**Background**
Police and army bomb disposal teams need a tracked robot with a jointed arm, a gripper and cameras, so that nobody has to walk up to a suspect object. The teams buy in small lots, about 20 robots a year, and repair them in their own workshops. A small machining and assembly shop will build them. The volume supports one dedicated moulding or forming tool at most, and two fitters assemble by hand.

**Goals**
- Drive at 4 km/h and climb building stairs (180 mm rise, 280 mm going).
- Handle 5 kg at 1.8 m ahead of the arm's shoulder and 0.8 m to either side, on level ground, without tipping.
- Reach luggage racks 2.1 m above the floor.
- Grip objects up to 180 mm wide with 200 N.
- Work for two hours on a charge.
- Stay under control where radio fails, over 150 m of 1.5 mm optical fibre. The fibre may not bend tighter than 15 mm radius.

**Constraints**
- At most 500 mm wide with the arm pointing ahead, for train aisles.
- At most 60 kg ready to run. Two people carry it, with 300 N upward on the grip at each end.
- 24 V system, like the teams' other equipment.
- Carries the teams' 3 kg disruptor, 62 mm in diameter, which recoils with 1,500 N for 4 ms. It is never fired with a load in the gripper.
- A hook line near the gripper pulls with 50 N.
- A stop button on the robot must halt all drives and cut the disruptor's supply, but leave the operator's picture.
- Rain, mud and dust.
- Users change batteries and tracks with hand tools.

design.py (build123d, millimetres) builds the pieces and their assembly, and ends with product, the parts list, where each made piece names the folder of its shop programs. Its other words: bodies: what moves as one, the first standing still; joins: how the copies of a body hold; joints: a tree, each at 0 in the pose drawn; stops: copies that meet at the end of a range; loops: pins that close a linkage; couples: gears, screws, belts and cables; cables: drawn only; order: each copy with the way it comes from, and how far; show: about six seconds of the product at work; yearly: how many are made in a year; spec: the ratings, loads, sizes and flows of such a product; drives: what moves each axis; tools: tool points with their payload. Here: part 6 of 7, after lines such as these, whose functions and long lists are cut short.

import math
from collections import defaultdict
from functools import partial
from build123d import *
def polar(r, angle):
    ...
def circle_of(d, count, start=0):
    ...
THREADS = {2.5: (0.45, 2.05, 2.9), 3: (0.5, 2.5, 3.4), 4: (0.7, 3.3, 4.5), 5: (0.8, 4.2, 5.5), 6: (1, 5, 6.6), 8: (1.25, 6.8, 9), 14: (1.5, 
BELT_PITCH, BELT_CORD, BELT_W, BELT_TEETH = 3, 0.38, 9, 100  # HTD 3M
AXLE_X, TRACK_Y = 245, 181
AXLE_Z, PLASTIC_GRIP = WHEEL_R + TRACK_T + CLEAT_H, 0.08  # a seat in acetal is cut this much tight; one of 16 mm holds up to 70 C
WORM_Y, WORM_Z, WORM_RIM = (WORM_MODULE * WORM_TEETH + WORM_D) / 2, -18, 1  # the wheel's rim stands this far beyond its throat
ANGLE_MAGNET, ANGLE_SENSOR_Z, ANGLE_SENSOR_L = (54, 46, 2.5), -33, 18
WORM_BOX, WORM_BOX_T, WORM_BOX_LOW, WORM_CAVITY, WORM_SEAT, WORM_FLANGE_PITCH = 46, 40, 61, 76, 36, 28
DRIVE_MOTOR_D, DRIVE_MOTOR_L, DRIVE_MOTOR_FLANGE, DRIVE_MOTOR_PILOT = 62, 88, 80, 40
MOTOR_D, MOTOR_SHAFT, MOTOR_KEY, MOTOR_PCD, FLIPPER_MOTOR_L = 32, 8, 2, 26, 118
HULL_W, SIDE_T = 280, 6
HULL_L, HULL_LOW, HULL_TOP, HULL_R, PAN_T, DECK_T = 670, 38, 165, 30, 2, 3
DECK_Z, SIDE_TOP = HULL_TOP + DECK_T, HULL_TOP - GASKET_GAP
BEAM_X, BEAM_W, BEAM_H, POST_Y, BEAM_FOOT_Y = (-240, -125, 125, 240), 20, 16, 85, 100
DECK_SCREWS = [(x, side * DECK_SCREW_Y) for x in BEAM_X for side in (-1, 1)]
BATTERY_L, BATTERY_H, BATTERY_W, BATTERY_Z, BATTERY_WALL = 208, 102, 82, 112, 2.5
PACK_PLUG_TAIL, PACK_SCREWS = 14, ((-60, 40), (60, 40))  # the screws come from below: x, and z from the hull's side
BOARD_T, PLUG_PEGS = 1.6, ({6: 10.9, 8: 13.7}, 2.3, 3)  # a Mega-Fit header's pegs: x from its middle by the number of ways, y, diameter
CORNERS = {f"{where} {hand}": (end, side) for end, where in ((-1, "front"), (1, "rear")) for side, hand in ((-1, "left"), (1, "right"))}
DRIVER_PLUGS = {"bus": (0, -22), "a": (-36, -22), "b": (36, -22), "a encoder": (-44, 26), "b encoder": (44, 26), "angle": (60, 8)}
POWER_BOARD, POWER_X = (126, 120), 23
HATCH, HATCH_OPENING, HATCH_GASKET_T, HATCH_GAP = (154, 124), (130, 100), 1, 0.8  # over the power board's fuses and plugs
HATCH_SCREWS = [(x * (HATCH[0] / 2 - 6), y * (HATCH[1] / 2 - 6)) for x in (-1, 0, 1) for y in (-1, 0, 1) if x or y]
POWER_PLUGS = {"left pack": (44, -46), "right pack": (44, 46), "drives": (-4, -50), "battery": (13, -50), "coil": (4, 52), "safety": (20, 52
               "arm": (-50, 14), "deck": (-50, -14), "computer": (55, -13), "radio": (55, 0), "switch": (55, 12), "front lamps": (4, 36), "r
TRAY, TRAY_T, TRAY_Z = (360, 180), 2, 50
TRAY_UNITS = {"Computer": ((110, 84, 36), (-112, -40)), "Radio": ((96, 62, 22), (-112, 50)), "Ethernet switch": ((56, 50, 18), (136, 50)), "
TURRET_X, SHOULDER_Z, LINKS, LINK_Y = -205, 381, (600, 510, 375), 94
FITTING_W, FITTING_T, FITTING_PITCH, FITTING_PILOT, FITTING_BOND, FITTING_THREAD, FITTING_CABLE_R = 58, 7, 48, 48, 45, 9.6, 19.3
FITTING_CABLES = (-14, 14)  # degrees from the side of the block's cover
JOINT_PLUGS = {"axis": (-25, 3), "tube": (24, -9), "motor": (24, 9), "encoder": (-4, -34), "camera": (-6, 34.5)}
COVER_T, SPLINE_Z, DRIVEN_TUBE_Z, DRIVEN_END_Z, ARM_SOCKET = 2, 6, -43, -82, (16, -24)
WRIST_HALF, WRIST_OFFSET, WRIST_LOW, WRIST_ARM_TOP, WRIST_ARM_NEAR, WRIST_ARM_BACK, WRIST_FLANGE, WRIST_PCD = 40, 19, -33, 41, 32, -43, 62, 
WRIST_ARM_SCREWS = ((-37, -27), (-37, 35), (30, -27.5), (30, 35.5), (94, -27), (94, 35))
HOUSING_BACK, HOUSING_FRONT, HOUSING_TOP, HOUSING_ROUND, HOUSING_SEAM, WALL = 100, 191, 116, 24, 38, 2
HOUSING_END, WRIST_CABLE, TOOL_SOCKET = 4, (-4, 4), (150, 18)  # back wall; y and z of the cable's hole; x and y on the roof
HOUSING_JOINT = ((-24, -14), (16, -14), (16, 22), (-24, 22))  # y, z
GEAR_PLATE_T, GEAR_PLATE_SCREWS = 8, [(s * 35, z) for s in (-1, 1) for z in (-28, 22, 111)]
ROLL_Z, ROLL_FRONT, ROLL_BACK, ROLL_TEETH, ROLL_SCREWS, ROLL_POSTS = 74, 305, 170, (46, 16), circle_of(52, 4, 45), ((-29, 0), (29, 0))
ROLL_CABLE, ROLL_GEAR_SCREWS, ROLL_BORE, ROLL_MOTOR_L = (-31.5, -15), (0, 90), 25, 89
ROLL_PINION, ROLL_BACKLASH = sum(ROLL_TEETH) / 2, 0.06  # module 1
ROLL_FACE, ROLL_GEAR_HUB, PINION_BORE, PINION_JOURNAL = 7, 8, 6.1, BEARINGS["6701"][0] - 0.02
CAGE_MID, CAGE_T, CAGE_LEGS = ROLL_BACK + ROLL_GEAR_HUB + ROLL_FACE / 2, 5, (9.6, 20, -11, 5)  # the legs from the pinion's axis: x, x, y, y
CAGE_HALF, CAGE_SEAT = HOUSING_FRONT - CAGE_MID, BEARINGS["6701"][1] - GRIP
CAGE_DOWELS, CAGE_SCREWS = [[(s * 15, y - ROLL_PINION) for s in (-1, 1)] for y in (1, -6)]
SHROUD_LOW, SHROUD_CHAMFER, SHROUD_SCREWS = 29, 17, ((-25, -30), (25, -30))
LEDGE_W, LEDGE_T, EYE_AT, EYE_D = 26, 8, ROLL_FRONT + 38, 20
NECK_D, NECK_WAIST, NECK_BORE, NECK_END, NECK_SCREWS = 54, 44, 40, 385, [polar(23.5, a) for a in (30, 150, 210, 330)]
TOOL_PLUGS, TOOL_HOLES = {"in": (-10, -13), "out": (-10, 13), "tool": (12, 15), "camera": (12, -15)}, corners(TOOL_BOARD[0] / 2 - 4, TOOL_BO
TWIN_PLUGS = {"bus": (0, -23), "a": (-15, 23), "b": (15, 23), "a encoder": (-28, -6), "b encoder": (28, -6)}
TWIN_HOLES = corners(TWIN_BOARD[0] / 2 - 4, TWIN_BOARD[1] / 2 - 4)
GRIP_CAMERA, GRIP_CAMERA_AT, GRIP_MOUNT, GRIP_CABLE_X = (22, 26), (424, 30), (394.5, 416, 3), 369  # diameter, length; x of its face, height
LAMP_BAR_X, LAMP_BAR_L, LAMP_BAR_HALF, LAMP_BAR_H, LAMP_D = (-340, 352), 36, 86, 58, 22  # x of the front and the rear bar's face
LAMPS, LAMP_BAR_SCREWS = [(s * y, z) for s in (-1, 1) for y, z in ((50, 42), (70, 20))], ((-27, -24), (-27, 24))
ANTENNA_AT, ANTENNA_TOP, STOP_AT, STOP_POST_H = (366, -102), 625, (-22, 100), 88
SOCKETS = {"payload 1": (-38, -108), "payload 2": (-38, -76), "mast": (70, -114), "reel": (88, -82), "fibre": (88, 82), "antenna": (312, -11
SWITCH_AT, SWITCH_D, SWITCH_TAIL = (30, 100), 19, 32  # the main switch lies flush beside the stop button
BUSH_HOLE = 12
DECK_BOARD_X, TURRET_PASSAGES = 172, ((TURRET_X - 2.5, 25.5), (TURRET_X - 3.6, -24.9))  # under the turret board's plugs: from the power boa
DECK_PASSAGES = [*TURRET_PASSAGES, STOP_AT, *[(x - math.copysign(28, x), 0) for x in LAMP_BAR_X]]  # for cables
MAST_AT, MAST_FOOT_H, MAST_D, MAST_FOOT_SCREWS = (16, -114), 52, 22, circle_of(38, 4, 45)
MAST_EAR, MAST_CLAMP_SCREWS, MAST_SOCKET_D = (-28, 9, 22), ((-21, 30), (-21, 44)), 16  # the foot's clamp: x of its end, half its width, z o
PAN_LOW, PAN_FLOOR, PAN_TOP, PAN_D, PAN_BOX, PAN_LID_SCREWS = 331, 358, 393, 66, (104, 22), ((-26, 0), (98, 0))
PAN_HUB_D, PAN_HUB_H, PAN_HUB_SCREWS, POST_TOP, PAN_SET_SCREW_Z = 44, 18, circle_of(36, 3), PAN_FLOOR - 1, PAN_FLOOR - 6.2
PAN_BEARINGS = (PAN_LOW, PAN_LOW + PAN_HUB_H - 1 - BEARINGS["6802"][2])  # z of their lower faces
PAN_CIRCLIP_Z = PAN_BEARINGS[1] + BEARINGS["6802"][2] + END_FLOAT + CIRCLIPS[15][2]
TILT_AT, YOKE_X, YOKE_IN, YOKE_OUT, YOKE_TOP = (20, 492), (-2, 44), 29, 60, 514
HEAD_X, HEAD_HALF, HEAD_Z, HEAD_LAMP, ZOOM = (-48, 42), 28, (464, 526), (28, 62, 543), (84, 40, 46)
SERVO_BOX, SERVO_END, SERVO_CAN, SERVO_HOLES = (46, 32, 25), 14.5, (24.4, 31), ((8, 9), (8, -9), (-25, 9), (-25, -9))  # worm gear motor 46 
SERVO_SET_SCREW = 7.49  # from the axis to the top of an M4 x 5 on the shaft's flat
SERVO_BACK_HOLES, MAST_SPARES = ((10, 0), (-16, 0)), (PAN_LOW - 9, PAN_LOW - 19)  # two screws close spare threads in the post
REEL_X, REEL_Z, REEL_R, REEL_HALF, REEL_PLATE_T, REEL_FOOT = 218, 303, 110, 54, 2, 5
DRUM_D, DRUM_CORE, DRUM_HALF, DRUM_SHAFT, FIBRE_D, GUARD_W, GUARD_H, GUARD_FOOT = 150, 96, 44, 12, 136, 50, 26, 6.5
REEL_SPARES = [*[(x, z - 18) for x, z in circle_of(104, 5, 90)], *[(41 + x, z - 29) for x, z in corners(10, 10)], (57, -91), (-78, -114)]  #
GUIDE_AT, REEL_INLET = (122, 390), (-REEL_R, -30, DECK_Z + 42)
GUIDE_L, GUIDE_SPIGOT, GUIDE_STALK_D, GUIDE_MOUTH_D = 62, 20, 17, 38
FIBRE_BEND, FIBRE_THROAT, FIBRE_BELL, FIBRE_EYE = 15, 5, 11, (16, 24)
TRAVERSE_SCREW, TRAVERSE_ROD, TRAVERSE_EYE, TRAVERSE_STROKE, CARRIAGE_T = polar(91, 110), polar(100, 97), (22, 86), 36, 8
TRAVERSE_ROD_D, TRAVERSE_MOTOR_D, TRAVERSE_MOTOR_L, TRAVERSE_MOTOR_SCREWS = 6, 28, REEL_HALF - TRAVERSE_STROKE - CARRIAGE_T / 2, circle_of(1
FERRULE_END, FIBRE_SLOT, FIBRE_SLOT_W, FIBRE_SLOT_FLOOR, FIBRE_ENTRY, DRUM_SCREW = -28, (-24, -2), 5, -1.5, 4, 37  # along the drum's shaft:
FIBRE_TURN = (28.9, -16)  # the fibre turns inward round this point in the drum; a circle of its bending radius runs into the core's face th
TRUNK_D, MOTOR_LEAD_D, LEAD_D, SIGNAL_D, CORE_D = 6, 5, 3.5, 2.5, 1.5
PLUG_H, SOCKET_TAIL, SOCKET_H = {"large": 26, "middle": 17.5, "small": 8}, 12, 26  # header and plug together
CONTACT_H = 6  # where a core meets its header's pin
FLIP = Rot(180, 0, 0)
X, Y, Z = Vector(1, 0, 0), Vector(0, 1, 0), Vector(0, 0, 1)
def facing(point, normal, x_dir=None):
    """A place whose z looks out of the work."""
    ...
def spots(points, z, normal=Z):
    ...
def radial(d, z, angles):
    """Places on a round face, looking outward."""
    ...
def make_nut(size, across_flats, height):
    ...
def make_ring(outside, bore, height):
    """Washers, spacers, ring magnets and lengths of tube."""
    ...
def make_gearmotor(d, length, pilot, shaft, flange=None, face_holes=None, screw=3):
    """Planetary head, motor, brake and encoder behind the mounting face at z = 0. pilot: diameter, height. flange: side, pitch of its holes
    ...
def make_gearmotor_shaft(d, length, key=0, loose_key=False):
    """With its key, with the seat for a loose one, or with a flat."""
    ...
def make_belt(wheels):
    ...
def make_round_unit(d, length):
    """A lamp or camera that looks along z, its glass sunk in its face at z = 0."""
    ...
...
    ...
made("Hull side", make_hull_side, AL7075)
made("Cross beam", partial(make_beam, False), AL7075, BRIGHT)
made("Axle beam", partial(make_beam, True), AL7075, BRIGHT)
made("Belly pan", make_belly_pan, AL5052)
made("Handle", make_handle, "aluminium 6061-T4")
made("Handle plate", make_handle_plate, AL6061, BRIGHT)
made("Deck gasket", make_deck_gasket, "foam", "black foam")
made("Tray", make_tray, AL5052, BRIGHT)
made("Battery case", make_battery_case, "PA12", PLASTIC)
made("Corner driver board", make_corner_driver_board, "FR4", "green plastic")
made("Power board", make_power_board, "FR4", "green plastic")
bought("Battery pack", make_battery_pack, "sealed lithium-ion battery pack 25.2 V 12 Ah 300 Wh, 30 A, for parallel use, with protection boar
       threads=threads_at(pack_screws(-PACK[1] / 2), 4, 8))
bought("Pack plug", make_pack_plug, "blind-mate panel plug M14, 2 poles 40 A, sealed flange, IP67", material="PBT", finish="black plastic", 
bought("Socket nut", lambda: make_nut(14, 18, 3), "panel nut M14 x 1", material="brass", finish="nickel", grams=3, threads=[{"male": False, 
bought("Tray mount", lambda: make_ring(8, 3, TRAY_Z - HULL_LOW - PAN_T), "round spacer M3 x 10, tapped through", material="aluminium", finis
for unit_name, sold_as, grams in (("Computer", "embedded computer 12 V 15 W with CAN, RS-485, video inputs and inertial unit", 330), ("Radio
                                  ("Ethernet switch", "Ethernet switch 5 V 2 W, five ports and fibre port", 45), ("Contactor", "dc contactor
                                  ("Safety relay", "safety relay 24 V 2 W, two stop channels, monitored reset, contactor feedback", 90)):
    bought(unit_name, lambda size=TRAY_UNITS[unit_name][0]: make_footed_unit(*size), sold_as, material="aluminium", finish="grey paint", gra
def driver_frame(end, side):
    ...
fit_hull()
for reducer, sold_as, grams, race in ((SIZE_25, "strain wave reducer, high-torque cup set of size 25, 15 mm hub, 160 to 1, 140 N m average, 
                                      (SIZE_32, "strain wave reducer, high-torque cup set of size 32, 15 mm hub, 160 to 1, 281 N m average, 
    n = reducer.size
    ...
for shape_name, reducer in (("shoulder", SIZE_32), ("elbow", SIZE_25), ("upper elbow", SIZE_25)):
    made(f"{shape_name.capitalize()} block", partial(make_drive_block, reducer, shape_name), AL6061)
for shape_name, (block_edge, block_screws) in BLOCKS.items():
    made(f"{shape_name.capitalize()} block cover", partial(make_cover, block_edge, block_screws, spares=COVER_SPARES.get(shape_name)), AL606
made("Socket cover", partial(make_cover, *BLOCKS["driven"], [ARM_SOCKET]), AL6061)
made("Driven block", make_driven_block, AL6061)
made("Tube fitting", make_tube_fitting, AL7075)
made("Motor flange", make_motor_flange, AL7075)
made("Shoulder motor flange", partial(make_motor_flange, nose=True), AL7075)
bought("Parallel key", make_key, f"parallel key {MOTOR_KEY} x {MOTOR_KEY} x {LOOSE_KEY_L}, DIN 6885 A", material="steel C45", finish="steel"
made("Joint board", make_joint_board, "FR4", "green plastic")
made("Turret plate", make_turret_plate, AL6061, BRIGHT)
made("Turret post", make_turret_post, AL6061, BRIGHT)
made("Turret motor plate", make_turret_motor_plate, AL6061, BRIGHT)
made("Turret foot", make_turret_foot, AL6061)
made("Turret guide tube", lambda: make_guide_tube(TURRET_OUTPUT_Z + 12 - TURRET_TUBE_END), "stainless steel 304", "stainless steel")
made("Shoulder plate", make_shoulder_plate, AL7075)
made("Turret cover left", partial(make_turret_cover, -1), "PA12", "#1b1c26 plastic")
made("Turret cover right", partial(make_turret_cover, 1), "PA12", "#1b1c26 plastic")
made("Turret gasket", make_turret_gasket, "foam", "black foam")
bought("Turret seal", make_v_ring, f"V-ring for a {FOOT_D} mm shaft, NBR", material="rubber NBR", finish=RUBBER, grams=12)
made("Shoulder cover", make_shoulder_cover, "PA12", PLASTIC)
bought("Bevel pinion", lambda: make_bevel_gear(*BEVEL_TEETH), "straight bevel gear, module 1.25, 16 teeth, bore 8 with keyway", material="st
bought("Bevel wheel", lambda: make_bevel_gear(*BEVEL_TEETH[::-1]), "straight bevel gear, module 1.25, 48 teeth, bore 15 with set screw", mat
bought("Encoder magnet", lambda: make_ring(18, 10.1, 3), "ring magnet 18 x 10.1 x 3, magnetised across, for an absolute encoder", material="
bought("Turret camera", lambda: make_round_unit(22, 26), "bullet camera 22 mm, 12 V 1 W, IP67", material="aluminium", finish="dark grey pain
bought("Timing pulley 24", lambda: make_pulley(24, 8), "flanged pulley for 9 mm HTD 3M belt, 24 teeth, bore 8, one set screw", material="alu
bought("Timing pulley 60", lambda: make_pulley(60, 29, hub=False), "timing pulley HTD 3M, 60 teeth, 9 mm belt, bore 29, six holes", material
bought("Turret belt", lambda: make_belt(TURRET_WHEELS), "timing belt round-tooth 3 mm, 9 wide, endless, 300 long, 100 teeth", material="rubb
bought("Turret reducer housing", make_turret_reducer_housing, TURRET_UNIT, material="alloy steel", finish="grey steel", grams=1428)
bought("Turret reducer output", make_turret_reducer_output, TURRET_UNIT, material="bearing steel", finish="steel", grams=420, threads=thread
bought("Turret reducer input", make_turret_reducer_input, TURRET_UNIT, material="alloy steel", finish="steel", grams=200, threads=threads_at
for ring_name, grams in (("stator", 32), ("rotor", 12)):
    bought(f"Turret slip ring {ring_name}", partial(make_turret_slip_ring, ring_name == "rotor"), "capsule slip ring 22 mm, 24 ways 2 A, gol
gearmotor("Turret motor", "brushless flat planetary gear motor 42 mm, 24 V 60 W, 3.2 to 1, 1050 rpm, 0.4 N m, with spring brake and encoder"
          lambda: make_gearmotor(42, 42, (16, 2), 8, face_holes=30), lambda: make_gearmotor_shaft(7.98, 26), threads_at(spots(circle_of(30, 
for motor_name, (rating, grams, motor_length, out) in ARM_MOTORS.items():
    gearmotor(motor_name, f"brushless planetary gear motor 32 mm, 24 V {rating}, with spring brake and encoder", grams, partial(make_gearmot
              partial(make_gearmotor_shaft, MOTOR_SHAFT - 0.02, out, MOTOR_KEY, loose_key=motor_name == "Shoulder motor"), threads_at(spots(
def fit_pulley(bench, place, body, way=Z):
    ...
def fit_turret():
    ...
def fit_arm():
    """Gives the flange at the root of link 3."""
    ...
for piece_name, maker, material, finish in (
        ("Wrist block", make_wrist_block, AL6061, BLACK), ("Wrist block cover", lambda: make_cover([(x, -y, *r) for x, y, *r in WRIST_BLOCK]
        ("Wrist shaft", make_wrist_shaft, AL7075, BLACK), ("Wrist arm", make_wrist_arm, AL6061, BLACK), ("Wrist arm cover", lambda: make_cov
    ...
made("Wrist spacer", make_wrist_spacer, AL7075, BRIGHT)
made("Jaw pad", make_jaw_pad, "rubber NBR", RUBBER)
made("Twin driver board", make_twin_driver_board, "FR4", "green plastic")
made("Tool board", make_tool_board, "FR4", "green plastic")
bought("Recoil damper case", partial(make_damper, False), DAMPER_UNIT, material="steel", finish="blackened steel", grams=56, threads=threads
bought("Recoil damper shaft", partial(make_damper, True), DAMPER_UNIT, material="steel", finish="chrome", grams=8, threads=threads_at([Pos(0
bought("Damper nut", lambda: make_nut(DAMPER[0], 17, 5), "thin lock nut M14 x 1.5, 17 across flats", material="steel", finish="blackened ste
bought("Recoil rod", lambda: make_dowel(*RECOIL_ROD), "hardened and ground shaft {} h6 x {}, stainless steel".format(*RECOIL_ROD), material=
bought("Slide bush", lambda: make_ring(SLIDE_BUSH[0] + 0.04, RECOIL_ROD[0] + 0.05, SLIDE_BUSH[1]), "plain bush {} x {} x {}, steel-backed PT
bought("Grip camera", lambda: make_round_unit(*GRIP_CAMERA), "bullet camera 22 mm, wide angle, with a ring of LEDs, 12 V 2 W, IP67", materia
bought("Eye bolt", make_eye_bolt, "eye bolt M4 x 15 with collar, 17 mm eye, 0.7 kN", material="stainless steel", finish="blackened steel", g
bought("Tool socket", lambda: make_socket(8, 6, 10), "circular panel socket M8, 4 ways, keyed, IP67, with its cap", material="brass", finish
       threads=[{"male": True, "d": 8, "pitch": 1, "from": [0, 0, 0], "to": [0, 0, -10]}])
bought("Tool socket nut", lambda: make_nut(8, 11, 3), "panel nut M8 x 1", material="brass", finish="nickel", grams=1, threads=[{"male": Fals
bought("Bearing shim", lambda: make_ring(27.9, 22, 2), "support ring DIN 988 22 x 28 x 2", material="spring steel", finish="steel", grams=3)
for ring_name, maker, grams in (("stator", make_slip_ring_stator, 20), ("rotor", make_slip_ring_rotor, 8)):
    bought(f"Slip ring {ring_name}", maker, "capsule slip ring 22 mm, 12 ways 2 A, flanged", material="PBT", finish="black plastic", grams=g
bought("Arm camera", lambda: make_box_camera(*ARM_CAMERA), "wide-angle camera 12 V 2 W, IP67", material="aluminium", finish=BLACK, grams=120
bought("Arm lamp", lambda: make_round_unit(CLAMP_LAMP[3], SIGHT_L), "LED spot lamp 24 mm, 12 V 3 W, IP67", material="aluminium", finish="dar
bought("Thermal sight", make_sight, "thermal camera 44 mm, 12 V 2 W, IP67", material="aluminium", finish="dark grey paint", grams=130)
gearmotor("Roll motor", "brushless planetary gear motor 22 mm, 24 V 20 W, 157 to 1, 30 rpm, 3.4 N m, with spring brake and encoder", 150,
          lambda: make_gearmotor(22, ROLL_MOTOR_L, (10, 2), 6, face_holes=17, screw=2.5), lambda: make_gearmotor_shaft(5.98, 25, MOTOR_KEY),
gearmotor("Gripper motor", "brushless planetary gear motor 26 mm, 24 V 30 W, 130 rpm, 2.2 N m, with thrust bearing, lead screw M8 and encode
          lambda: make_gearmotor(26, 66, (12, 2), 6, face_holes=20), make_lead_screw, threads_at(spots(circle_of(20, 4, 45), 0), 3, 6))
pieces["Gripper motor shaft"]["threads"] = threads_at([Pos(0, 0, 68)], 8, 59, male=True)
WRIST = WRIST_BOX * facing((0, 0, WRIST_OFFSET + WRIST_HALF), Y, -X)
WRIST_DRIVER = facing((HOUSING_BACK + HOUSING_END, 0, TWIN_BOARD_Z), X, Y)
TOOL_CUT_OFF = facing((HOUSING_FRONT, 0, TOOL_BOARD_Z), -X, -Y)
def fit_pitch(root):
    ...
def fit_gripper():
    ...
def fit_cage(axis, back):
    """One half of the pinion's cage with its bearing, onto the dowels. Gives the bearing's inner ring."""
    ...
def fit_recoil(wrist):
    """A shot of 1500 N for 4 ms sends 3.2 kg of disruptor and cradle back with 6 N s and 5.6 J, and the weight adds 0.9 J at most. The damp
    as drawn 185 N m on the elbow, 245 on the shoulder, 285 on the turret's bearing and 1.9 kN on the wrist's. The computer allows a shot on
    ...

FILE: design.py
def fit_wrist():
    wrist = robot.at(WRIST, "wrist")
    arm = wrist.put("Wrist arm", way=Y, travel=20)
    wrist.cable_bush(24, 3.5, facing((0, 8 - WRIST_HALF, 0), Y), arm)
    wrist.screws("ISO7380", 5, 12, [SIDEWAYS.offset(WRIST_HALF - 8).location * at for at in spots(circle_of(WRIST_PCD, 6), 0, -Z)])
    wrist.put("Wrist arm cover", SIDEWAYS.offset(-WRIST_ARM_NEAR - COVER_T).location, Y, 10)
    wrist.screws("ISO7380", 3, 8, [facing((x, WRIST_ARM_NEAR + COVER_T, z), Y) for x, z in WRIST_ARM_SCREWS], finish="blackened steel")
    wrist.put("Wrist housing", way=X, travel=20)
    wrist.screws("ISO7380", 5, 12, [facing((HOUSING_BACK + HOUSING_END, y, z), X) for y, z in HOUSING_JOINT])
    board = wrist.at(WRIST_DRIVER)
    board.standoffs(6, spots(TWIN_HOLES, 0), 3)
    board.put("Twin driver board", Pos(0, 0, 6), travel=100)
    board.screws("ISO7380", 3, 6, spots(TWIN_HOLES, 6 + BOARD_T))
    wrist.put("Tool socket", Pos(*TOOL_SOCKET, HOUSING_TOP), travel=15)
    wrist.put("Tool socket nut", Pos(*TOOL_SOCKET, HOUSING_TOP - WALL) * FLIP, -Z, 12)

    unit, front = Stage("roll unit", WRIST, "wrist"), HOUSING_FRONT + GEAR_PLATE_T
    plate, axis = unit.put("Gear plate"), unit.at(on_roll(0))
    join("press", plate, *axis.put_all(dowel(4, 24), spots(CAGE_DOWELS, CAGE_MID - CAGE_HALF + 24, -Z), 20))
    axis.cable_bush(6, GEAR_PLATE_T, Pos(*ROLL_CABLE, HOUSING_FRONT) * FLIP, plate)
    side = axis.at(Pos(0, -ROLL_PINION, front) * FLIP * Rot(0, 0, 90))
    motor = side.motor("Roll motor", "roll pinion", travel=30)
    axis.screws("ISO4762", 2.5, 8, spots(ROLL_MOTOR_SCREWS, HOUSING_FRONT + 4, -Z))
    tube = axis.put("Roll tube", travel=90)
    axis.screws("ISO4762", 4, 12, spots(ROLL_SCREWS, front + 4), around=True)
    axis.put("Roll shroud", travel=120)
    axis.screws("TAPPING", 2.9, 16, spots(SHROUD_SCREWS, HOUSING_FRONT, -Z))
    axis.put("Eye bolt", facing((0, SHROUD_LOW - ROLL_Z, EYE_AT), -Y, X), -Y, 20)
    axis.put("Lock nut M4", facing((0, SHROUD_LOW - ROLL_Z + LEDGE_T, EYE_AT), Y, X), Y, 12)
    front_ring = axis.bearing("6806", ROLL_FRONT - 7, "roll", Z, 15, tube)[1]
    join("press", shaft := axis.put("Roll shaft", travel=140, body="roll"), front_ring)
    join("glue", axis.bearing("6806", HOUSING_FRONT - 1, "roll", -Z, 30, plate)[1], shaft)
    axis.cable_bush(5, 2.5, radial(NECK_D, GRIP_CABLE_X, [180])[0], shaft, "roll")
    pinion_ring = fit_cage(axis, False)
    pinion = axis.put("Roll pinion", Pos(0, -ROLL_PINION, CAGE_MID) * Rot(0, 0, -90), -Z, 30, "roll pinion")
    gear = axis.put("Roll gear", Pos(0, 0, ROLL_BACK + ROLL_GEAR_HUB), -Z, 30, "roll")
    axis.dog_screws(radial(30 - 0.02, ROLL_BACK + ROLL_GEAR_HUB / 2, ROLL_GEAR_SCREWS), "roll")
    join("glue", pinion, pinion_ring, fit_cage(axis, True))
    axis.screws("ISO4762", 3, 25, spots(CAGE_SCREWS, CAGE_MID - CAGE_HALF, -Z))
    axis.standoffs(40, spots(ROLL_POSTS, HOUSING_FRONT, -Z))
    ring = axis.at(Pos(0, 0, HOUSING_FRONT - 40))
    ring.step(slip := [ring.copy("Slip ring stator"), ring.copy("Slip ring rotor", body="roll")], -Z, 35)
    join("glue", slip[1], shaft)
    ring.screws("ISO7380", 3, 6, spots(ROLL_POSTS, -2, -Z))
    board = unit.at(TOOL_CUT_OFF)
    board.standoffs(6, spots(TOOL_HOLES, 0), 3)
    board.put("Tool board", Pos(0, 0, 6), travel=20)
    board.screws("ISO7380", 3, 6, spots(TOOL_HOLES, 6 + BOARD_T))
    wrist.add(unit, X, 70)
    wrist.screws("ISO10642", 4, 16, [facing((front, y, z), X) for y, z in GEAR_PLATE_SCREWS])
    fit_recoil(wrist)
    axis.hinge("roll", "wrist", at=(0, 0, ROLL_FRONT - 3))
    axis.hinge("roll pinion", "wrist", at=(0, -ROLL_PINION, front + 4))
    couples.append({"follows": "roll pinion", "drive": "roll", "ratio": -ROLL_TEETH[0] / ROLL_TEETH[1], "between": [pinion, gear]})
    drive("roll", motor, 9, 14, 60)  # 3.4 N m x 46 / 16 x 0.95


for piece_name, maker, material, finish in (
        ("Deck", make_deck, AL5052, BLACK), ("Lamp bar", make_lamp_bar, "PA12", PLASTIC), ("Stop post", make_stop_post, "PA12", PLASTIC), ("Mast foot", make_mast_foot, AL6061, BLACK), ("Mast post", make_mast_post, AL6061, BLACK),
        ("Pan housing", make_pan_housing, "PA12", PLASTIC), ("Tilt yoke", make_tilt_yoke, "PA12", PLASTIC), ("Yoke arm", make_yoke_arm, "PA12", PLASTIC), ("Yoke lid", make_yoke_lid, "PA12", PLASTIC), ("Camera head", make_camera_head, "PA12", PLASTIC),
        ("Reel shell", make_reel_shell, "PA12", PLASTIC), ("Reel drive plate", lambda: make_reel_plate(-1), AL6061, BLACK), ("Reel grille plate", lambda: make_reel_plate(1), AL6061, BLACK),
        ("Belt guard", make_belt_guard, "PA12", PLASTIC), ("Reel bearing housing", make_reel_bearing_housing, AL6061, BLACK), ("Drum", make_drum, "PA12", PLASTIC), ("Drum shaft", make_drum_shaft, "stainless steel 303", "stainless steel")):
    made(piece_name, maker, material, finish)
made("Pan hub", make_pan_hub, AL6061)
made("Tilt hub", make_tilt_hub, AL7075)
made("Fibre eye", make_fibre_eye, AL6061, "dark grey aluminium")
made("Fibre guide", make_fibre_guide, AL6061, "black aluminium")
made("Hatch", partial(make_hatch, COVER_T), AL5052)
made("Hatch gasket", partial(make_hatch, HATCH_GASKET_T, HATCH_OPENING), "rubber EPDM", RUBBER)
made("Traverse rod", make_traverse_rod, "stainless steel 303", "stainless steel")
made("Carriage", make_carriage, ACETAL, PLASTIC)
bought("Driving lamp", lambda: make_round_unit(LAMP_D, 28), "LED lamp 22 mm, 12 V 2 W, IP67", material="aluminium", finish="nickel", grams=16)
bought("Driving camera", lambda: make_round_unit(LAMP_D, 22), "bullet camera 22 mm, wide angle, 12 V 1 W, IP67", material="aluminium", finish="dark grey paint", grams=20)
bought("Antenna", make_antenna, "whip antenna 2.4 GHz on a spring foot, 457 long, with coaxial tail", material="glass fibre", finish="black plastic", grams=110, threads=threads_at([FLIP], 6, 10))
for socket_name, sold_as in (("Panel socket", "circular panel socket M14, 8 ways"), ("Fibre socket", "optical bulkhead socket M14, one fibre"),
                             ("Antenna socket", "coaxial bulkhead socket M14, 50 ohm")):
    bought(socket_name, make_socket, f"{sold_as}, keyed, IP68, with its plug or cap", material="brass", finish="black chrome", grams=24,
           threads=[{"male": True, "d": 14, "pitch": 1, "from": [0, 0, 0], "to": [0, 0, -SOCKET_TAIL]}])
bought("Mast socket", lambda: make_socket(MAST_SOCKET_D), "circular panel socket M16, 24 ways, keyed, IP68, with its plug or cap", material="brass", finish="black chrome", grams=32,
       threads=[{"male": True, "d": MAST_SOCKET_D, "pitch": 1, "from": [0, 0, 0], "to": [0, 0, -SOCKET_TAIL]}])
bought("Mast socket nut", lambda: make_nut(MAST_SOCKET_D, 19, 3), "panel nut M16 x 1", material="brass", finish="nickel", grams=3, threads=[{"male": False, "d": MAST_SOCKET_D, "pitch": 1, "from": [0, 0, 0], "to": [0, 0, 3]}])

bought("Main switch", make_main_switch, "panel push button 19 mm, latching, flush, 5 A, IP67", material="stainless steel", finish="black chrome", grams=20, threads=[{"male": True, "d": SWITCH_D, "pitch": 1, "from": [0, 0, 0], "to": [0, 0, -20]}])
bought("Main switch nut", lambda: make_nut(SWITCH_D, 22, 3), "panel nut M19 x 1", material="brass", finish="nickel", grams=3, threads=[{"male": False, "d": SWITCH_D, "pitch": 1, "from": [0, 0, 0], "to": [0, 0, 3]}])
bought("Stop button", make_stop_button, "sealed emergency stop button, round 22 mm body, 40 mm head, twist release, 2 NC, IP67", material="PA6", finish="#2a1414 plastic", grams=45, threads=[{"male": True, "d": 22, "pitch": 1, "from": [0, 0, 0], "to": [0, 0, -40]}])
bought("Stop button nut", lambda: make_ring(29, 22, 5), "ring nut M22 x 1", material="PA6", finish="black plastic", grams=2, threads=[{"male": False, "d": 22, "pitch": 1, "from": [0, 0, 0], "to": [0, 0, 5]}])
bought("Zoom camera", lambda: make_box_camera(*ZOOM), "sealed zoom camera 30 x, zoom and focus by RS-485, 12 V 4 W, IP67", material="aluminium", finish="dark grey paint", grams=190, threads=threads_at([FLIP], 4, 6))
bought("Mast lamp", lambda: make_round_unit(*HEAD_LAMP[:2]), "LED spot lamp 28 mm, 12 V 5 W, IP67", material="aluminium", finish=BLACK, grams=45)
bought("Fibre", lambda: make_ring(FIBRE_D, DRUM_CORE, 2 * DRUM_HALF - 6), "optical fibre cable 1.5 mm, 200 m, wound", material="TPU", finish="black rubber", grams=420)
bought("Reel belt", lambda: make_belt(REEL_WHEELS), "timing belt HTD 3M, 9 wide, endless, 300 long", material="rubber", finish=RUBBER, grams=6, flexible=True)
for ring_name, grams in (("stator", 14), ("rotor", 3)):
    bought(f"Fibre joint {ring_name}", partial(make_rotary_joint, ring_name == "rotor"), "fibre optic rotary joint, one channel, 17 mm", material="stainless steel", finish="stainless steel", grams=grams)
gearmotor("Mast motor", "worm gear motor with absolute encoder on its output, 24 V 5 W, 10 rpm, 1 N m, 6 mm shaft", 160, make_servo, lambda: make_gearmotor_shaft(5.98, 14 - 2.2), threads_at(spots(SERVO_HOLES, 0), 3, 5) + threads_at(spots(SERVO_BACK_HOLES, -SERVO_BOX[2], -Z), 3, 6))
gearmotor("Reel motor", "brushless planetary gear motor 28 mm, 24 V 40 W, 14 to 1, 300 rpm, 1 N m, with encoder and built-in driver for torque control", 210,
          lambda: make_gearmotor(28, 76, (14, 2), 8, face_holes=22), lambda: make_gearmotor_shaft(7.98, 23), threads_at(spots(circle_of(22, 4, 45), 0), 3, 6))
gearmotor("Traverse motor", "flat stepper motor 28 mm, 24 V 3 W, 0.02 N m, with lead screw M5 and built-in driver", 50, make_traverse_motor, make_traverse_screw,
          threads_at(spots(TRAVERSE_MOTOR_SCREWS, -TRAVERSE_MOTOR_L, -Z), 3, 5))
pieces["Traverse motor shaft"].update(grams=13, threads=threads_at([Pos(0, 0, 2 * TRAVERSE_STROKE + CARRIAGE_T + 2)], 5, 2 * TRAVERSE_STROKE + CARRIAGE_T + 2, male=True))
bought("Large washer M6", lambda: make_ring(18, 6.4, 1.6), "large washer ISO 7093 M6", material="stainless steel", finish="stainless steel", grams=2.8)


def fit_deck():
    deck = Stage("deck", Pos(), "hull")
    plate = deck.put("Deck", Pos(0, 0, HULL_TOP))
    join("glue", plate, deck.put("Deck gasket", Pos(0, 0, SIDE_TOP), -Z, 10))
    for passage in spots(DECK_PASSAGES, DECK_Z):
        deck.cable_bush(BUSH_HOLE, DECK_T + 1, passage, plate)  # each is filled round its cables with sealant
    deck.put("Main switch", Pos(*SWITCH_AT, DECK_Z), travel=40)
    deck.put("Main switch nut", Pos(*SWITCH_AT, HULL_TOP) * FLIP, -Z, 35)
    for x in LAMP_BAR_X:
        bar = Stage(f"lamp bar {x}", lamp_bar_frame(x), "hull")
        housing = bar.put("Lamp bar")
        join("glue", housing, *bar.put_all("Driving lamp", [facing((-1, y, z), X) for y, z in LAMPS], 32), bar.put("Driving camera", facing((-1, 0, 32), X), X, 30))
        deck.add(bar, travel=20)
        deck.at(bar.frame).screws("TAPPING", 2.9, 13, spots(LAMP_BAR_SCREWS, -DECK_T, -Z))
    deck.put("Antenna", Pos(*ANTENNA_AT, DECK_Z), travel=20)
    deck.screws("ISO7380", 6, 12, spots([ANTENNA_AT], HULL_TOP, -Z))
    for name, at in SOCKETS.items():
        deck.put(f"{name.capitalize()} socket" if name in ("mast", "fibre", "antenna") else "Panel socket", Pos(*at, DECK_Z), travel=20)
        deck.put_all("Mast socket nut" if name == "mast" else "Socket nut", spots([at], HULL_TOP, -Z), 15)
    stop = Stage("stop", Pos(*STOP_AT, DECK_Z), "hull")
    stop.put("Stop post")
    stop.put("Stop button", Pos(0, 0, STOP_POST_H), travel=45)
    stop.put("Stop button nut", Pos(0, 0, STOP_POST_H - 9), -Z, 90)
    deck.add(stop, travel=20)
    deck.screws("TAPPING", 2.9, 13, spots(stop_screws(), HULL_TOP, -Z))
    deck.put("Mast foot", Pos(*MAST_AT, DECK_Z), travel=20)
    deck.at(Pos(*MAST_AT)).screws("ISO7380", 4, 10, spots(MAST_FOOT_SCREWS, HULL_TOP, -Z))
    board = deck.at(Pos(DECK_BOARD_X, 0, HULL_TOP) * FLIP)
    board.standoffs(6, spots(TWIN_HOLES, 0), DECK_T)
    board.put("Twin driver board", Pos(0, 0, 6), travel=20)
    board.screws("ISO7380", 3, 6, spots(TWIN_HOLES, 6 + BOARD_T))
    robot.add(deck, travel=60)
    robot.screws("ISO7380", 3, 8, spots(DECK_SCREWS, DECK_Z))
    hatch = robot.at(Pos(POWER_X, 0, DECK_Z))
    hatch.put("Hatch gasket", travel=20)
    hatch.put("Hatch", Pos(0, 0, HATCH_GAP), travel=20)
    hatch.screws("ISO7380", 3, 8, spots(HATCH_SCREWS, HATCH_GAP + COVER_T), finish="blackened steel")


def fit_mast():
    mast = Stage("mast", Pos(*MAST_AT), "pan")
    hub = mast.put("Pan hub", Pos(0, 0, PAN_LOW))
    rings = [mast.bearing("6802", z, "hull", way, 15, hub)[1] for z, way in zip(PAN_BEARINGS, (-Z, Z))]
    join("glue", post := mast.put("Mast post", Pos(0, 0, DECK_Z + 8), -Z, 40, "hull"), *rings)
    fit_circlip(mast, 15, PAN_CIRCLIP_Z, post, "hull", 15, Z)
    mast.put("Pan housing", travel=15)
    mast.screws("ISO4762", 3, 12, spots(PAN_HUB_SCREWS, PAN_FLOOR - 4))
    pan = mast.at(Pos(0, 0, PAN_FLOOR) * Rot(0, 180, 0))
    pan.step(motor := [pan.copy("Mast motor case"), pan.copy("Mast motor shaft", body="hull")], -Z, 50)
    mast.screws("ISO4026", 4, 5, radial(2 * SERVO_SET_SCREW, PAN_SET_SCREW_Z, [180]), "hull", travel=35)
    pan.screws("ISO7380", 3, 8, spots(SERVO_HOLES[2:], 4))  # last, so that the motor finds its place on the shaft
    mast.screws("ISO7380", 3, 6, mast_spares(), "hull")
    mast.hinge("pan", "hull", at=(0, 0, PAN_BEARINGS[1] + 2.5), range=[-180, 180])
    drive("pan", motor, 1, 2, 60, brake=False)  # pan and tilt are held by their motors' worms

    head = Stage("camera head", mast.frame, "tilt")
    shell = head.put("Camera head")
    join("glue", head.put("Tilt hub", tilt_frame(-HEAD_HALF), -Y, 12), shell)
    head.put("Zoom camera", Pos(*ZOOM_AT) * Rot(0, 0, 180), X, 95)
    head.screws("ISO7380", 4, 10, [Pos(ZOOM_AT[0], 0, HEAD_Z[0] + 3) * FLIP])
    join("glue", head.put("Mast lamp", facing((-26, 0, HEAD_LAMP[2]), -X), -X, 70), shell)
    yoke = Stage("tilt yoke", mast.frame, "pan")
    yoke.put("Tilt yoke")
    tilt = yoke.at(tilt_frame(-YOKE_IN - 3))
    tilt.step([case := tilt.copy("Mast motor case"), shaft := tilt.copy("Mast motor shaft", Rot(0, 0, 90), "tilt")], -Z, 45)
    tilt.screws("ISO10642", 3, 6, spots(SERVO_HOLES[2:], 3))
    pivot = Stage("tilt pivot", mast.frame, "tilt")
    pin = pivot.put(dowel(6, 14), tilt_frame(HEAD_HALF - 7.5))
    race, _ = pivot.at(tilt_frame(YOKE_IN)).bearing("686", 0, "tilt", Z, 10, shaft=pin, outer_body="pan")
    head.add(pivot, Y, 20)
    join("glue", pin, shell)
    yoke.add(head, Y, 30)
    yoke.screws("ISO4026", 4, 5, [tilt_frame(-HEAD_HALF) * tilt_set_screw(SERVO_SET_SCREW)], "tilt", travel=25)
    join("glue", yoke.put("Yoke arm", way=Y, travel=15), race)
    yoke.screws("TAPPING", 2.9, 16, yoke_arm_screws(6))
    yoke.put("Yoke lid", way=-Y, travel=10)
    yoke.screws("TAPPING", 2.9, 9.5, [facing((x, -YOKE_OUT, z), -Y) for x, z in YOKE_SCREWS])
    yoke.screws("ISO7380", 3, 8, lid_motor_screws())
    tilt.hinge("tilt", "pan", range=[-45, 90])
    drive("tilt", [case, shaft], 1, 2, 60, brake=False)
    mast.add(yoke, travel=20)
    mast.screws("TAPPING", 2.9, 13, spots(PAN_LID_SCREWS, PAN_TOP + 4))
    robot.add(mast, travel=60)
    robot.at(Pos(*MAST_AT, DECK_Z)).screws("ISO4762", 4, 16, mast_clamp_screws())
    join("clamp", post, "Mast foot-1")


def fit_traverse(wall, far_plate):
    """On the left plate. It moves the fibre's eye 1.5 mm for each turn of the drum, and finds its zero against the right plate."""
    bench = wall.at(TRAVERSE)
    spindle = bench.at(Pos(*TRAVERSE_SCREW, REEL_HALF - TRAVERSE_MOTOR_L) * FLIP)
    motor = spindle.motor("Traverse motor", "traverse", Z, 20)
    wall.screws("ISO7380", 3, 6, on_reel_plate(-1, traverse_motor_screws()))
    slide = Stage("carriage", bench.frame, "carriage")
    join("press", carriage := slide.put("Carriage"), slide.put("Fibre eye", facing((*TRAVERSE_EYE, 0), X), X, 25))
    bench.add(slide, -Z, 60)
    bench.put("Traverse rod", Pos(*TRAVERSE_ROD), -Z, 70)
    wall.screws("ISO7380", 3, 8, on_reel_plate(-1, [TRAVERSE_ROD]))
    turns = TRAVERSE_STROKE / THREADS[5][0]
    spindle.hinge("traverse", "hull", at=(0, 0, -2), range=[-360 * turns, 360 * turns])
    joints.append({"name": "carriage", "type": "slide", "on": "hull", "moves": "carriage", "at": bench.point(*TRAVERSE_ROD, 0), "axis": bench.way(Z), "range": [-TRAVERSE_STROKE, TRAVERSE_STROKE]})
    stops.extend({"joint": "carriage", "at": end, "between": [carriage, other]} for end, other in zip(joints[-1]["range"], (far_plate, motor[0])))
    couples.append({"follows": "carriage", "drive": "traverse", "ratio": THREADS[5][0] / 360, "between": [carriage, motor[1]]})
    drive("traverse", motor, 0.02, 0.02, 3400, brake=False)


def fit_reel():
    reel = Stage("reel", Pos(REEL_X, 0, 0), "hull")
    join("glue", reel.put("Reel shell"), reel.put("Fibre guide", facing((GUIDE_AT[0], 0, GUIDE_AT[1]), X), X, 25))
    drum = Stage("drum", reel.frame * reel_axis(0), "reel")
    spin = Rot(0, 0, mesh_angle(belt_stations(REEL_WHEELS, BELT_CORD, BELT_TEETH), 0, -1))
    drum.put("Drum", spin)
    shaft = drum.put("Drum shaft", spin, travel=130)
    drum.at(spin).screws("ISO4762", 3, 12, radial(20, DRUM_SCREW, [0]), travel=55)
    drum.put("Fibre", Pos(0, 0, 3 - DRUM_HALF), in_place="wound")
    reel.add(drum, Y, 150)
    plates = {}
    for side, name in ((1, "Reel grille plate"), (-1, "Reel drive plate")):
        wall = Stage(name.lower(), reel.frame, "hull")
        plate = plates[side] = wall.put(name)
        inside = wall.at(reel_axis(side * REEL_HALF) * (Pos() if side > 0 else FLIP))
        housing = inside.put("Reel bearing housing", travel=10)
        inside.screws("ISO7380", 3, 8, spots(circle_of(29, 2, 90), -REEL_PLATE_T, -Z))
        inside.bearing("688", 1, "reel", Z, 12, housing, shaft)
        if side < 0:
            outside = wall.at(reel_axis(-REEL_HALF))
            join("press", plate, *outside.put_all("Clinch nut M3", spots(guard_screws(), 0, -Z), 5))
            stations = belt_stations(REEL_WHEELS, BELT_CORD, BELT_TEETH)
            end, turn = outside.at(Pos(REEL_MOTOR, 0)), mesh_angle(stations, REEL_MOTOR, 1)
            motor = end.motor("Reel motor", "reel motor", spin=turn)
            end.screws("ISO7380", 3, 6, spots(circle_of(22, 4, 45), REEL_PLATE_T))
            end.hinge("reel motor", "hull", at=(0, 0, -4))
            wall.spare_threads(plate, on_reel_plate(side, REEL_SPARES), REEL_PLATE_T)
            fit_traverse(wall, plates[1])
        reel.add(wall, side * Y, 115)
        reel.screws("TAPPING", 2.9, 9.5, reel_screws(side, REEL_PLATE_T))
        if side > 0:
            end = reel.at(reel_axis(REEL_HALF))
            end.step([stator := end.copy("Fibre joint stator"), rotor := end.copy("Fibre joint rotor", body="reel")], -Z, 35)
            join("glue", stator, housing)
            join("glue", rotor, shaft)
    reel.screws("ISO7380", 3, 8, on_reel_plate(1, [TRAVERSE_ROD]))
    outside = reel.at(reel_axis(-REEL_HALF - REEL_PLATE_T))
    driven = fit_pulley(outside, Pos(0, 0, 2.2) * spin, "reel")
    driver = fit_pulley(outside, Pos(REEL_MOTOR, 0, 2.2) * Rot(0, 0, turn), "reel motor")
    belt = outside.put("Reel belt", Pos(0, 0, 2.2), in_place="wound")  # the endless belt goes on together with both pulleys
    robot.add(reel, travel=40)
    robot.at(reel.frame).put_all("Large washer M6", spots(REEL_FEET, DECK_Z + REEL_FOOT), 10)
    robot.at(reel.frame).screws("ISO7380", 6, 20, spots(REEL_FEET, DECK_Z + REEL_FOOT + 1.6))
    robot.at(outside.frame).put("Belt guard", travel=25)
    robot.at(outside.frame).screws("ISO7380", 3, 10, spots(guard_screws(), GUARD_FOOT), travel=30)
    x, y = FIBRE_TURN
    bend = [(x + u, y + v, FIBRE_ENTRY, Vector(-v, u, 0)) for u, v in (polar(FIBRE_BEND + 1, a) for a in (5, 47.5, 90))]  # a drop of silicone holds the fibre in this groove
    cable(1.5, drum.at(spin).via(*bend, (6, 0, FIBRE_SLOT[1] - 7, (-1, 0, -1.6)), (0, 0, FERRULE_END, -Z)))
    drum.hinge("reel", "hull")
    couples.append({"follows": "reel motor", "drive": "reel", "between": [driver, driven], "belt": belt})
    # 1.5 m/s on the bare core, against the tracks' 1.4. The driver holds a pull of 5 N either way, so the fibre turns the motor back as it pays out.
    drive("reel", motor, 1, 2, 1800, brake=False)


fit_deck()
fit_reel()
fit_mast()
fit_turret()
fit_pitch(fit_arm())
fit_wrist()
fit_gripper()


def on_power(name, size):
    x, y = POWER_PLUGS[name]
    return [(POWER_X + x, y, TRAY_Z + TRAY_T + 6 + BOARD_T + height, Z) for height in (CONTACT_H, PLUG_H[size])]


def on_unit(name, x, y, way=-Z):
    (_, _, height), at = TRAY_UNITS[name]
    return at[0] + x, at[1] + y, TRAY_Z + TRAY_T + height, way


def under(socket):
    return *SOCKETS[socket], DECK_Z - SOCKET_TAIL, Z


def above(socket, way=Z):
    return *SOCKETS[socket], DECK_Z + SOCKET_H, way


def backward(run):
    return [(body, point, way if way is None else -way) for body, point, way in run[::-1]]

def encoder_tails(board, plugs, size):
    """At the board each motor's cable parts: this tail goes on to the plug for encoder and brake."""
    top = BOARD_T + PLUG_H[size]
    for which in "ab":
        (x, y), (u, v) = plugs[which], plugs[f"{which} encoder"]
        cable(2, board.via((x, y, BOARD_T + CONTACT_H, Z), (x, y, top, Z), ((x + u) / 2, (y + v) / 2, top + 13), (u, v, BOARD_T + PLUG_H["small"] + 1, -Z)))


def wire_hull():
    via, wall, gap = robot.via, HULL_W / 2, HULL_TOP - BEAM_H - 8  # gap: between the track motors and the beams
    for s, name in ((-1, "left pack"), (1, "right pack")):
        cable(8, via(*on_power(name, "large"), (38, s * 62, 122, (-1, s * 0.6, 0)), (0, s * (wall - PACK_PLUG_TAIL), BATTERY_Z, s * Y)))
    cable(6.5, via(*on_power("battery", "small"), (66, -62, 108), (98, -64, 126, X), on_unit("Contactor", -8, -9)))
    cable(6.5, via(*on_power("drives", "small"), (56, -52, 128), (104, -50, 138, X), on_unit("Contactor", 10, 4)))
    cable(SIGNAL_D, via(*on_power("coil", "small"), (70, 10, 112), on_unit("Contactor", -14, 14)))
    cable(SIGNAL_D, via(*on_power("safety", "small"), (78, 34, 104), on_unit("Safety relay", -20, 10)))
    cable(SIGNAL_D, via(on_unit("Safety relay", 16, -6, Z), (152, -24, 112, -Y), on_unit("Contactor", 16, 14)))
    cable(SIGNAL_D, via(on_unit("Safety relay", -20, -10, Z), (20, -14, 118, -X), on_unit("Computer", 46, 20)))
    cable(LEAD_D, via(on_unit("Safety relay", -6, 10, Z), (60, 50, 128), (-8, 88, 136), (*STOP_AT, HULL_TOP, Z), (*STOP_AT, DECK_Z + STOP_POST_H - 40, Z)))
    cable(LEAD_D, via(*on_power("main", "middle"), (42, 0, 106, Y), (32, 80, 110), (*SWITCH_AT, DECK_Z - SWITCH_TAIL, Z)))
    for name, (e, s) in CORNERS.items():
        board = robot.at(driver_frame(e, s))
        plug = lambda which, way=Z, size="large": board.via((*DRIVER_PLUGS[which], 6 + BOARD_T + PLUG_H[size], way))
        contact = lambda which: board.via((*DRIVER_PLUGS[which], 6 + BOARD_T + CONTACT_H, Z))
        track, flipper = ("a", "b")[::-e * s]
        encoder_tails(board.at(Pos(0, 0, 6)), DRIVER_PLUGS, "large")
        cable(7, via(*on_power(name, "large"), (e * 56, s * 46, 118, e * X), (e * 98, s * 60, 112)), plug("bus", -Z), backward(contact("bus")))
        cable(7, contact(track), plug(track), via((e * 174, s * 56, 102), (e * (AXLE_X - DRIVE_MOTOR_D / 2 + 4), s * 13, AXLE_Z, e * X)))
        y, z = s * (wall - SIDE_T + WORM_Z), AXLE_Z - WORM_Y
        cable(MOTOR_LEAD_D, contact(flipper), plug(flipper), via((e * 74, s * 84, 92, -e * X), (e * 44, s * 100, 76), (e * 68, y, z, e * X), (e * (AXLE_X - WORM_BOX - FLIPPER_MOTOR_L), y, z, e * X)))
        sensor = (e * (AXLE_X - WORM_BOX - 5), s * (wall - SIDE_T + ANGLE_SENSOR_Z), AXLE_Z, -e * X)
        cable(2, via(sensor, (e * 178, s * 98, 112)), plug("angle", -Z, "small"))
    cable(4, via(*on_power("computer", "small"), (54, -22, 100, -X), (-44, -24, 112, -X), on_unit("Computer", 44, 6)))
    cable(SIGNAL_D, via(*on_power("radio", "small"), (54, 4, 96, -X), (-54, 30, 98, -X), on_unit("Radio", 38, -18)))
    cable(SIGNAL_D, via(*on_power("switch", "small"), (96, 24, 88), on_unit("Ethernet switch", -18, -14)))
    cable(4, via(on_unit("Ethernet switch", -4, -14, Z), (90, 22, 126, -X), (-50, -2, 126, -X), on_unit("Computer", 32, 34)))
    cable(4, via(on_unit("Ethernet switch", -18, 10, Z), (84, 30, 102), (-52, 26, 106, -X), on_unit("Radio", 24, -8)))
    cable(SIGNAL_D, via(on_unit("Ethernet switch", -18, 19, Z), (100, 78, 116), under("fibre")))
    cable(SIGNAL_D, via(on_unit("Radio", 10, -20, Z), (-50, 18, gap - 6, X), (120, 40, gap - 6, X), (AXLE_X, 0, gap, X), (296, -50, 130), under("antenna")))
    cable(SIGNAL_D, via(above("antenna"), (326, -111, 208, X), (342, -108, 190), (ANTENNA_AT[0] - 8, ANTENNA_AT[1] - 3, DECK_Z + 10, X)))
    for k in (1, 2):
        cable(LEAD_D, via(on_unit("Computer", 40, 14 * k - 46, Z), under(f"payload {k}")))
    for x, name in zip(LAMP_BAR_X, ("front lamps", "rear lamps")):
        e, bar = math.copysign(1, x), robot.at(lamp_bar_frame(x))
        past = lambda y: [(TURRET_X + 25, 14 + y / 2, gap - 2, -X), (TURRET_X - 6, 15 + y / 2, gap, -X)] if e < 0 else [(180, y, gap - 8)]  # the turret's slip ring
        rise = lambda y: via(*past(y), (e * AXLE_X, y, gap, e * X), (x - e * 44, y, gap, e * X)) + bar.via((-28, e * 0.6 * y, -DECK_T - 2, Z))
        cable(LEAD_D, via(*on_power(name, "small"), (POWER_X + e * 50, 24, 122, e * X)), rise(3), bar.via((-30, 0, 14, Z)))
        cable(SIGNAL_D, via(on_unit("Computer", e * 14, 30, Z), (e * 46 - 112, -8, 130, e * X)), rise(-3), bar.via((-24.3, 0, 30, Z)))
        for y, z in LAMPS:
            cable(2, bar.via((-30, 0, 14, Z), (-31.5, math.copysign(12, y), 24, math.copysign(1, y) * Y), (-30.2, y, z)))
    board = robot.at(Pos(DECK_BOARD_X, 0, HULL_TOP) * FLIP)
    plug = lambda which, way=Z: board.via((*TWIN_PLUGS[which], 6 + BOARD_T + PLUG_H["middle"], way))
    encoder_tails(board.at(Pos(0, 0, 6)), TWIN_PLUGS, "middle")
    cable(4, via(*on_power("deck", "middle"), (4, -6, 112, X), (150, 20, 112, X)), plug("bus", -Z), board.via((*TWIN_PLUGS["bus"], 6 + BOARD_T + CONTACT_H, -Z)))
    cable(LEAD_D, board.via((*TWIN_PLUGS["bus"], 6 + BOARD_T + CONTACT_H, Z)), plug("bus"), via((146, -4, 116), (98, -70, 128), under("reel")))
    for k, which in enumerate("ab"):
        cable(LEAD_D, plug(which), via((138 + 20 * k, -42, 118 - 6 * k), (84, -100, 128), under("mast")))
    cable(LEAD_D, via(on_unit("Computer", 46, -4, Z), (-30, -60, 130, X), (50, -104, 132, X), under("mast")))
    cable(2, via(*on_power("mast lamp", "small"), (66, 0, 104, -Y), (72, -84, 116), under("mast")))


def wire_deck():
    via, mast, reel = robot.via, robot.at(Pos(*MAST_AT), "pan"), robot.at(Pos(REEL_X, 0))
    head, inlet, lid = mast.at(Pos(), "tilt"), (80, 0, PAN_FLOOR - 10, Z), PAN_TOP - 5
    cable(7, via(above("mast"), (44, -88, 240), (62, -58, 262), (92, -80, 286)), mast.via((80, 0, PAN_FLOOR - 24, Z), inlet))  # slack for half a turn each way
    cable(SIGNAL_D, mast.via(inlet, (80, 0, PAN_FLOOR, Z), (62.5, 0, PAN_FLOOR + 14, -X)))
    up = [inlet, (80, 0, lid - 16, Z), (64, 0, lid, -X), (39, 0, lid, -X), (30, 0, lid + 9, Z)]
    cable(SIGNAL_D, mast.via(*up, (30, -10, PAN_TOP + 14, -Y), (30, -34, PAN_TOP + 14, -Y), (24, -44.5, TILT_AT[1] - 62.5, Z)))
    cable(LEAD_D, mast.via(*up, (30, 0, PAN_TOP + 26, Z), (60, 0, HEAD_Z[0] + 6, Z)), head.via((HEAD_X[1] - 3, 0, sum(HEAD_Z) / 2, -X)))
    cable(2, mast.via(*up, (30, 3, PAN_TOP + 26, Z), (64, 5, HEAD_Z[0] + 6, Z)), head.via((58, 3, HEAD_Z[1], Z), (36, 0, HEAD_LAMP[2], -X)))
    motor_z = REEL_Z - REEL_MOTOR
    cable(LEAD_D, via(above("reel")), reel.via((REEL_INLET[0] - 14, *REEL_INLET[1:], X), (*REEL_INLET, X), (-60, 6, motor_z + 8), (-18, 40, motor_z, X), (0, 22, motor_z, -Y)))
    x, z = TRAVERSE_SCREW[0] - TRAVERSE_MOTOR_D / 2, REEL_Z + TRAVERSE_SCREW[1]
    inlet = (REEL_INLET[0], REEL_INLET[1] - 3, REEL_INLET[2], X)
    cable(2, via(above("reel")), reel.via((inlet[0] - 14, *inlet[1:]), inlet, (-94, -36, 232, Z), (-90, -44, REEL_Z + 10), (-68, -46, z - 22), (x, -46, z, X)))
    cable(SIGNAL_D, reel.via((0, REEL_HALF + 18, REEL_Z, Y), (-14, REEL_HALF + 32, REEL_Z - 14), (-104, REEL_HALF + 30, 232)), via(above("fibre", -Z)))
    eye, (x, z) = reel.at(Pos(), "carriage").via((TRAVERSE_EYE[0], 0, REEL_Z + TRAVERSE_EYE[1], X)), polar(FIBRE_D / 2 + 0.75, 115)
    cable(1.5, reel.via((x, 0, REEL_Z + z, (z, 0, -x))), eye, reel.via((GUIDE_AT[0] - GUIDE_L + FIBRE_BELL, 0, GUIDE_AT[1], X), (GUIDE_AT[0] + 6, 0, GUIDE_AT[1], X)))


def loose_cores(board, which, *rest):
    """The sheath ends before the plug, and the loose cores bow over into it, under the cover."""
    (x, y), top, bend = JOINT_PLUGS[which], BOARD_T + PLUG_H["middle"], 3 * CORE_D
    for row in (-1.5, 1.5):
        cable(CORE_D, board.via((x, y + row, BOARD_T + CONTACT_H, Z), (x, y + row, top, Z), (x + bend, y + row, top + bend, X), *rest))


def beside_plug(board, which):
    """Gives the end of a sheath that comes from the tube."""
    (x, y), top = JOINT_PLUGS[which], BOARD_T + PLUG_H["middle"]
    end = (x + 18, math.copysign(polar(FITTING_CABLE_R, FITTING_CABLES[1])[1], y), 2.2, X)
    loose_cores(board, which, (x + 9.2, y, top - 1, -Z), (x + 9.2, y, 11, -Z), end)
    return board.via(end)


def joint_encoder_tail(board):
    top = BOARD_T + PLUG_H["middle"] + 1
    cable(2, board.via((*JOINT_PLUGS["motor"], BOARD_T + CONTACT_H, Z), (16, 0, top), (6, -12, top), (*JOINT_PLUGS["encoder"], BOARD_T + PLUG_H["small"] + 1, -Z)))


def down_the_axis(board):
    """Gives the end of the sheath in the hollow axis."""
    end = (0, 0, -2.5, -Z)
    loose_cores(board, "axis", (0, 0, BOARD_T + PLUG_H["middle"] - 6, -Z), end)
    return board.via(end)


def through_fitting(fitting, hole, length):
    at = polar(FITTING_CABLE_R, FITTING_CABLES[hole])
    return fitting.via((*at, -1, Z), (*at, length, Z))
